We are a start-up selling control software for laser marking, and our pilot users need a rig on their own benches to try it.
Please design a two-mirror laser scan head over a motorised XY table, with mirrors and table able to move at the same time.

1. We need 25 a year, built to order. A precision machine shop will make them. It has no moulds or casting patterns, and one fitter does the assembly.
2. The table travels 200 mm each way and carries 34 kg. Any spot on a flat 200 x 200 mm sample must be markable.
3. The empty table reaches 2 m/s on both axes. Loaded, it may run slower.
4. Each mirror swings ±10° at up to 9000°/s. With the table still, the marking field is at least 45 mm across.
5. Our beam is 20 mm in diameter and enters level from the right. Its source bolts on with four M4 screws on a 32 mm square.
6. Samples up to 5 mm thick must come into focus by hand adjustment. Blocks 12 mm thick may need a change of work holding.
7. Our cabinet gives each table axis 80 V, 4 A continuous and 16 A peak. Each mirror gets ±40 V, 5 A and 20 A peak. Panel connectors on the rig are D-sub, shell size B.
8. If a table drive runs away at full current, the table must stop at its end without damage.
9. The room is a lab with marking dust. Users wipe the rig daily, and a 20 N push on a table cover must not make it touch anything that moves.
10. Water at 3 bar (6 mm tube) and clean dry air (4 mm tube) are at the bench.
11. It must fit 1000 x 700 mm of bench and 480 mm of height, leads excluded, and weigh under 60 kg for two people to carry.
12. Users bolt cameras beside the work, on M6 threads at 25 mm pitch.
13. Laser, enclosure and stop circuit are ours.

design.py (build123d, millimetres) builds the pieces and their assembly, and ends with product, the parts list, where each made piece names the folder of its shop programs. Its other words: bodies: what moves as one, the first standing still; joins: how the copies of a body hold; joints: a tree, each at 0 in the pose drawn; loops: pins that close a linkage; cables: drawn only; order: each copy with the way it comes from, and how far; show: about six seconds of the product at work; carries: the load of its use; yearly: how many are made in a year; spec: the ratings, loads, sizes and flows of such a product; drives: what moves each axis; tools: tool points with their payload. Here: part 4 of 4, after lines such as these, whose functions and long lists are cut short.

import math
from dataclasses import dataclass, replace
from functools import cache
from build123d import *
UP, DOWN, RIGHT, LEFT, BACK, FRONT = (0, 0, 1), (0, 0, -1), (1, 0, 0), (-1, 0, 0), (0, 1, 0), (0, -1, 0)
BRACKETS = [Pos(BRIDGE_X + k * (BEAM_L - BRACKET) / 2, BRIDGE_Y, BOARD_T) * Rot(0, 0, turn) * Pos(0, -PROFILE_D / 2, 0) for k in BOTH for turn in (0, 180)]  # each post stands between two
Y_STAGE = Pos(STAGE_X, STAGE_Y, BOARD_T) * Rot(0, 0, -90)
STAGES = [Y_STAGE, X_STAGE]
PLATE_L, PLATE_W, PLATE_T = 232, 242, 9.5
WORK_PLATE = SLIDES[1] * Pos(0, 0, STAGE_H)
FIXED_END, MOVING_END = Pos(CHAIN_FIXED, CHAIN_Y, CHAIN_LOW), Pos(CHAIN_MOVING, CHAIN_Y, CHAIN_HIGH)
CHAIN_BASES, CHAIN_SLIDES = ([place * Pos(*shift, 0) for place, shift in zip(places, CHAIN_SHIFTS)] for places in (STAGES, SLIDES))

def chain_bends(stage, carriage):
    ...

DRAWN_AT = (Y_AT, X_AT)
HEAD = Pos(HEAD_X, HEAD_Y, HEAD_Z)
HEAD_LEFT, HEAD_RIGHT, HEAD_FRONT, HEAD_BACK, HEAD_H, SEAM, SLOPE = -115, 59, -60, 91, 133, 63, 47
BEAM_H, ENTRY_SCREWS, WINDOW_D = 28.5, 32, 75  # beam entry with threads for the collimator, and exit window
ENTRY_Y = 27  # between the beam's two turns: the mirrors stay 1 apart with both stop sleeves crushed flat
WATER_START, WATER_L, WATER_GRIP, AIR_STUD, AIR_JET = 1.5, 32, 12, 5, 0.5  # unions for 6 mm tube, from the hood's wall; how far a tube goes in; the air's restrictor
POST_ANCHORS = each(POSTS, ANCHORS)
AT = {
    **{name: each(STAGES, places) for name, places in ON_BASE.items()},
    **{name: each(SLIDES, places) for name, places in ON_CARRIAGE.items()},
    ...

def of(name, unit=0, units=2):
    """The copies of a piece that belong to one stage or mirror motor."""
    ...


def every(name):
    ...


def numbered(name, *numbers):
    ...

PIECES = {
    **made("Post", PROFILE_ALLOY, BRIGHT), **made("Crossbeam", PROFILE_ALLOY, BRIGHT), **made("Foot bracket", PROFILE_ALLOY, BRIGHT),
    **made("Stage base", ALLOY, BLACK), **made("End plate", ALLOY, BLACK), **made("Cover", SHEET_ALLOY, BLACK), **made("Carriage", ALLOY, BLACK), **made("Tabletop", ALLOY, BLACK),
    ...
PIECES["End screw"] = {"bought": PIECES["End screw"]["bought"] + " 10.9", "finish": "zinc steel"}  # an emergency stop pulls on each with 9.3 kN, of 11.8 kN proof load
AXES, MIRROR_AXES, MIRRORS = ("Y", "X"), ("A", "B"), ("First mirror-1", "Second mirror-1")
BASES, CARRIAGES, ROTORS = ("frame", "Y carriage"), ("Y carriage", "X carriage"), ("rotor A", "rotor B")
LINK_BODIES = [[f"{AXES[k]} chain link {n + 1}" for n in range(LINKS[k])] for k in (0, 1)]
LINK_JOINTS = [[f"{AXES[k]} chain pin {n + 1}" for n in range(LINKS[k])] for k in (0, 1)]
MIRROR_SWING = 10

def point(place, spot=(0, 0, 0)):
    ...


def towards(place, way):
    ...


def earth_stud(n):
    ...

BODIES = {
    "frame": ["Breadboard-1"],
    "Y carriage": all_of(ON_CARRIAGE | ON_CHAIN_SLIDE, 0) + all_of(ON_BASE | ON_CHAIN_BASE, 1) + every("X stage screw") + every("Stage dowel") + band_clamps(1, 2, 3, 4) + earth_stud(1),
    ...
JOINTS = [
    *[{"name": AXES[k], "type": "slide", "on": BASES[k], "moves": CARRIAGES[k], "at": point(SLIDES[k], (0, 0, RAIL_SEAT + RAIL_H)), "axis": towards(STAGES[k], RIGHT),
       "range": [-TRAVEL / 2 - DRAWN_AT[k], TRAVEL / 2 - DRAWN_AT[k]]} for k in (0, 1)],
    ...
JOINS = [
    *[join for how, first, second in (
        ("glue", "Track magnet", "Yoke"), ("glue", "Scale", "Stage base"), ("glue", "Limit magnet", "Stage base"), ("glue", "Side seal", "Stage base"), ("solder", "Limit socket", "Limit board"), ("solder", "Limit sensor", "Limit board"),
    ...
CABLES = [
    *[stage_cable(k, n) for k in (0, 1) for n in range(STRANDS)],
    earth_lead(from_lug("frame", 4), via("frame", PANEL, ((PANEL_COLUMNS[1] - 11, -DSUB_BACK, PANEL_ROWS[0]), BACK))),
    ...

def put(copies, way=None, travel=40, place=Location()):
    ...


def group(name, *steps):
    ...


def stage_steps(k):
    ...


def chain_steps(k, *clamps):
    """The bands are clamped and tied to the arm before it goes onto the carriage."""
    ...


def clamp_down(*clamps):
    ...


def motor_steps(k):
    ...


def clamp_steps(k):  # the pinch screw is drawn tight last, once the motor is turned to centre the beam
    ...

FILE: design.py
def post_steps(k):  # the anchor screws are drawn tight with a ball-end key once the post meets the beam
    anchors = range(4 * k + 1, 4 * k + 5)
    return [
        *[group(f"anchor {n}", put(f"Anchor-{n}"), put(f"Anchor screw-{n}", DOWN, 30)) for n in anchors],
        group(f"post {k + 1}", put(f"Post-{k + 1}"), *[put(f"@anchor {n}", LEFT, 20, POST_ANCHORS[n - 1]) for n in anchors], put(of("Double T nut", k), DOWN, 60),
              *[step for n, way in ((2 * k, FRONT), (2 * k + 1, BACK)) for step in (put(f"Foot bracket-{n + 1}", way), put(of("Post screw", n, len(BRACKETS)), way, 20))]),
    ]


ORDER = [
    put("Breadboard-1"), *stage_steps(0), *[put(copy, BACK, 20, Y_STAGE) for copy in earth_stud(3)], put(every("Stage dowel"), UP, 20),
    group("connector plate", put("Connector plate-1"), put(numbered("Power socket", 2, 3) + numbered("Signal socket", 2, 3), BACK, 20), put(every("Jack post")[4:], BACK, 20),
          put(every("Spacer"), UP, 20), put(every("Spacer screw"), DOWN, 20), *clamp_down(6, 7)),
    put("@connector plate", UP, 80), put(every("Connector plate screw"), UP, 30), put(numbered("Earth lug", 4, 5), UP, 60), put(numbered("Earth screw", 4, 5), UP, 60),
    *stage_steps(1), *clamp_down(3, 4), *chain_steps(1, 5), *chain_steps(0, 1, 2), put("Work plate-1", UP), put(every("Plate screw"), UP),
    {"put": ["Connector cover-1"], "path": [[0, 0, 15], [0, -50, 0], [140, 0, 0]]}, put(every("Connector cover screw"), UP, 20),
    *motor_steps(0), *motor_steps(1),
    group("motor block", put("Motor block-1"), put("Cooling tube-1", UP, 20), put(every("Tube grommet"), RIGHT, 30), put(every("Water fitting"), RIGHT, 20),
          put(every("Motor block dowel"), DOWN, 20), *clamp_steps(0), *clamp_steps(1)),
    group("lens", put("Focus sleeve-1"), put("Lock ring-1", UP, 20), put(["Lens barrel-1", "Lens glass-1"], DOWN, 30)),
    group("hood", put("Hood-1"), put(["Power socket-1", "Signal socket-1"], RIGHT, 20), put(every("Jack post")[:4], RIGHT, 20), put("Air fitting-1", RIGHT, 20)),
    group("head", put("Head body-1"), put(every("Hood dowel"), UP, 20), put(every("Head dowel"), BACK, 20), put("Hood seal-1", UP, 20), put("@motor block", UP, 80),
          put(every("Motor block screw"), DOWN, 30), put("@hood", UP, 80), put(every("Hood screw"), DOWN, 80), put(every("Blanking screw"), LEFT, 20),
          put("Front plate-1", FRONT, 20), put(every("Front screw"), FRONT, 20), put("Lens adapter-1", DOWN, 20), put(every("Lens adapter screw"), DOWN, 30),
          put("@lens", DOWN, 30), put("Adapter plate-1", BACK, 20), put(every("Head screw"), BACK, 30)),
    *post_steps(0), *post_steps(1),
    group("bridge", put("Crossbeam-1"), put(numbered("Anchor nut", 3, 4), LEFT, 120), put(numbered("Anchor nut", 1, 2), LEFT, 30), put(numbered("Anchor nut", 5, 6), RIGHT, 120),
          put(numbered("Anchor nut", 7, 8), RIGHT, 30), put(numbered("T nut", 1, 3), LEFT, 290), put(numbered("T nut", 2, 4), RIGHT, 330), put(numbered("T nut", 5, 6), RIGHT, 110),
          put("@post 1", DOWN), put("@post 2", DOWN), *[put(f"End cap-{n + 1}", (LEFT, RIGHT)[n // 2], 20) for n in range(4)]),
    put("@bridge", UP, 200), put(every("Foot screw"), UP, 60), put("@head", FRONT, 60), put(every("Adapter screw"), FRONT, 30),
    put(numbered("Tie mount", 1, 2), FRONT, 20), put(every("Tie screw"), FRONT, 20),
    put(["Power plug-1", "Signal plug-1"], RIGHT, 30), put(every("Plug screw"), RIGHT, 50), put(["Cable boot-1", "Shrink sleeve-1"], RIGHT, 30),
    {"put": numbered("Marker sleeve", 1, 2), "in_place": "threaded"}, put(numbered("Controller plug", 1, 2), UP, 30),
    put(numbered("Handle", 1, 2), UP), put(every("Handle screw"), UP, 60),
]

SHOW_STEPS, SHOW_SWEEP = 48, (50, 92)


def show_step(n):
    move = {"A": MIRROR_SWING * (1, -1)[n % 2], "B": MIRROR_SWING * (0, 1, 0, -1)[n % 4]} if n < SHOW_STEPS else {"A": 0, "B": 0}
    for k, turns in ((0, 2), (1, 1)):
        at = round(SHOW_SWEEP[k] * math.sin(math.asin(DRAWN_AT[k] / SHOW_SWEEP[k]) + 2 * math.pi * turns * n / SHOW_STEPS), 1)
        move[AXES[k]] = round(at - DRAWN_AT[k], 1)
        move |= {pin: round(now - drawn, 3) for pin, now, drawn in zip(LINK_JOINTS[k], chain_bends(k, at), chain_bends(k, DRAWN_AT[k]))}
    return {"move": move, "seconds": 0.13, "steady": True}


product = {
    "name": "Laser scan head over an XY linear motor stage",
    "yearly": 25,
    "pieces": PIECES,
    "bodies": BODIES,
    "joins": JOINS,
    "joints": JOINTS,
    "loops": [{"between": [LINK_BODIES[k][-1], CARRIAGES[k]], "at": point(CHAIN_SLIDES[k] * MOVING_END), "axis": towards(STAGES[k], BACK)} for k in (0, 1)],
    "drives": [
        *[{"joint": AXES[k], "by": [of("Yoke", k)[0], of("Coil blade", k)[0]], "rated": 78, "peak": 310, "speed": 2000, "brake": False} for k in (0, 1)],
        *[{"joint": MIRROR_AXES[k], "by": [of("Mirror coil", k)[0], of("Rotor magnet", k)[0]], "rated": 0.034, "peak": 0.17, "speed": 9000, "brake": False} for k in (0, 1)],
    ],
    "tools": [{"on": "Work plate-1", "at": point(WORK_PLATE, (0, 0, PLATE_T)), "payload_kg": 34}],  # 45 kg on the lower stage, less the upper stage and plate
    "carries": [{"on": ["Work plate-1"], "newtons": 335}],
    "cables": CABLES,
    "order": ORDER,
    "show": [show_step(n) for n in range(1, SHOW_STEPS + 1)],
    "spec": {
        "grams": 52500,
        "flows": [
            {"of": "water", "bar": 3, "in": point(AT["Water fitting"][0], (0, 0, WATER_L - 2)), "out": point(AT["Water fitting"][1], (0, 0, WATER_L - 2)), "bore": 4},
            {"of": "air", "bar": 0.01, "in": point(AT["Air fitting"][0]), "out": point(HEAD, (HEAD_RIGHT - 2, ENTRY_Y, BEAM_H)), "bore": 2},  # from behind the restrictor; the purge leaves by the beam entry and the vent
        ],
    },
}
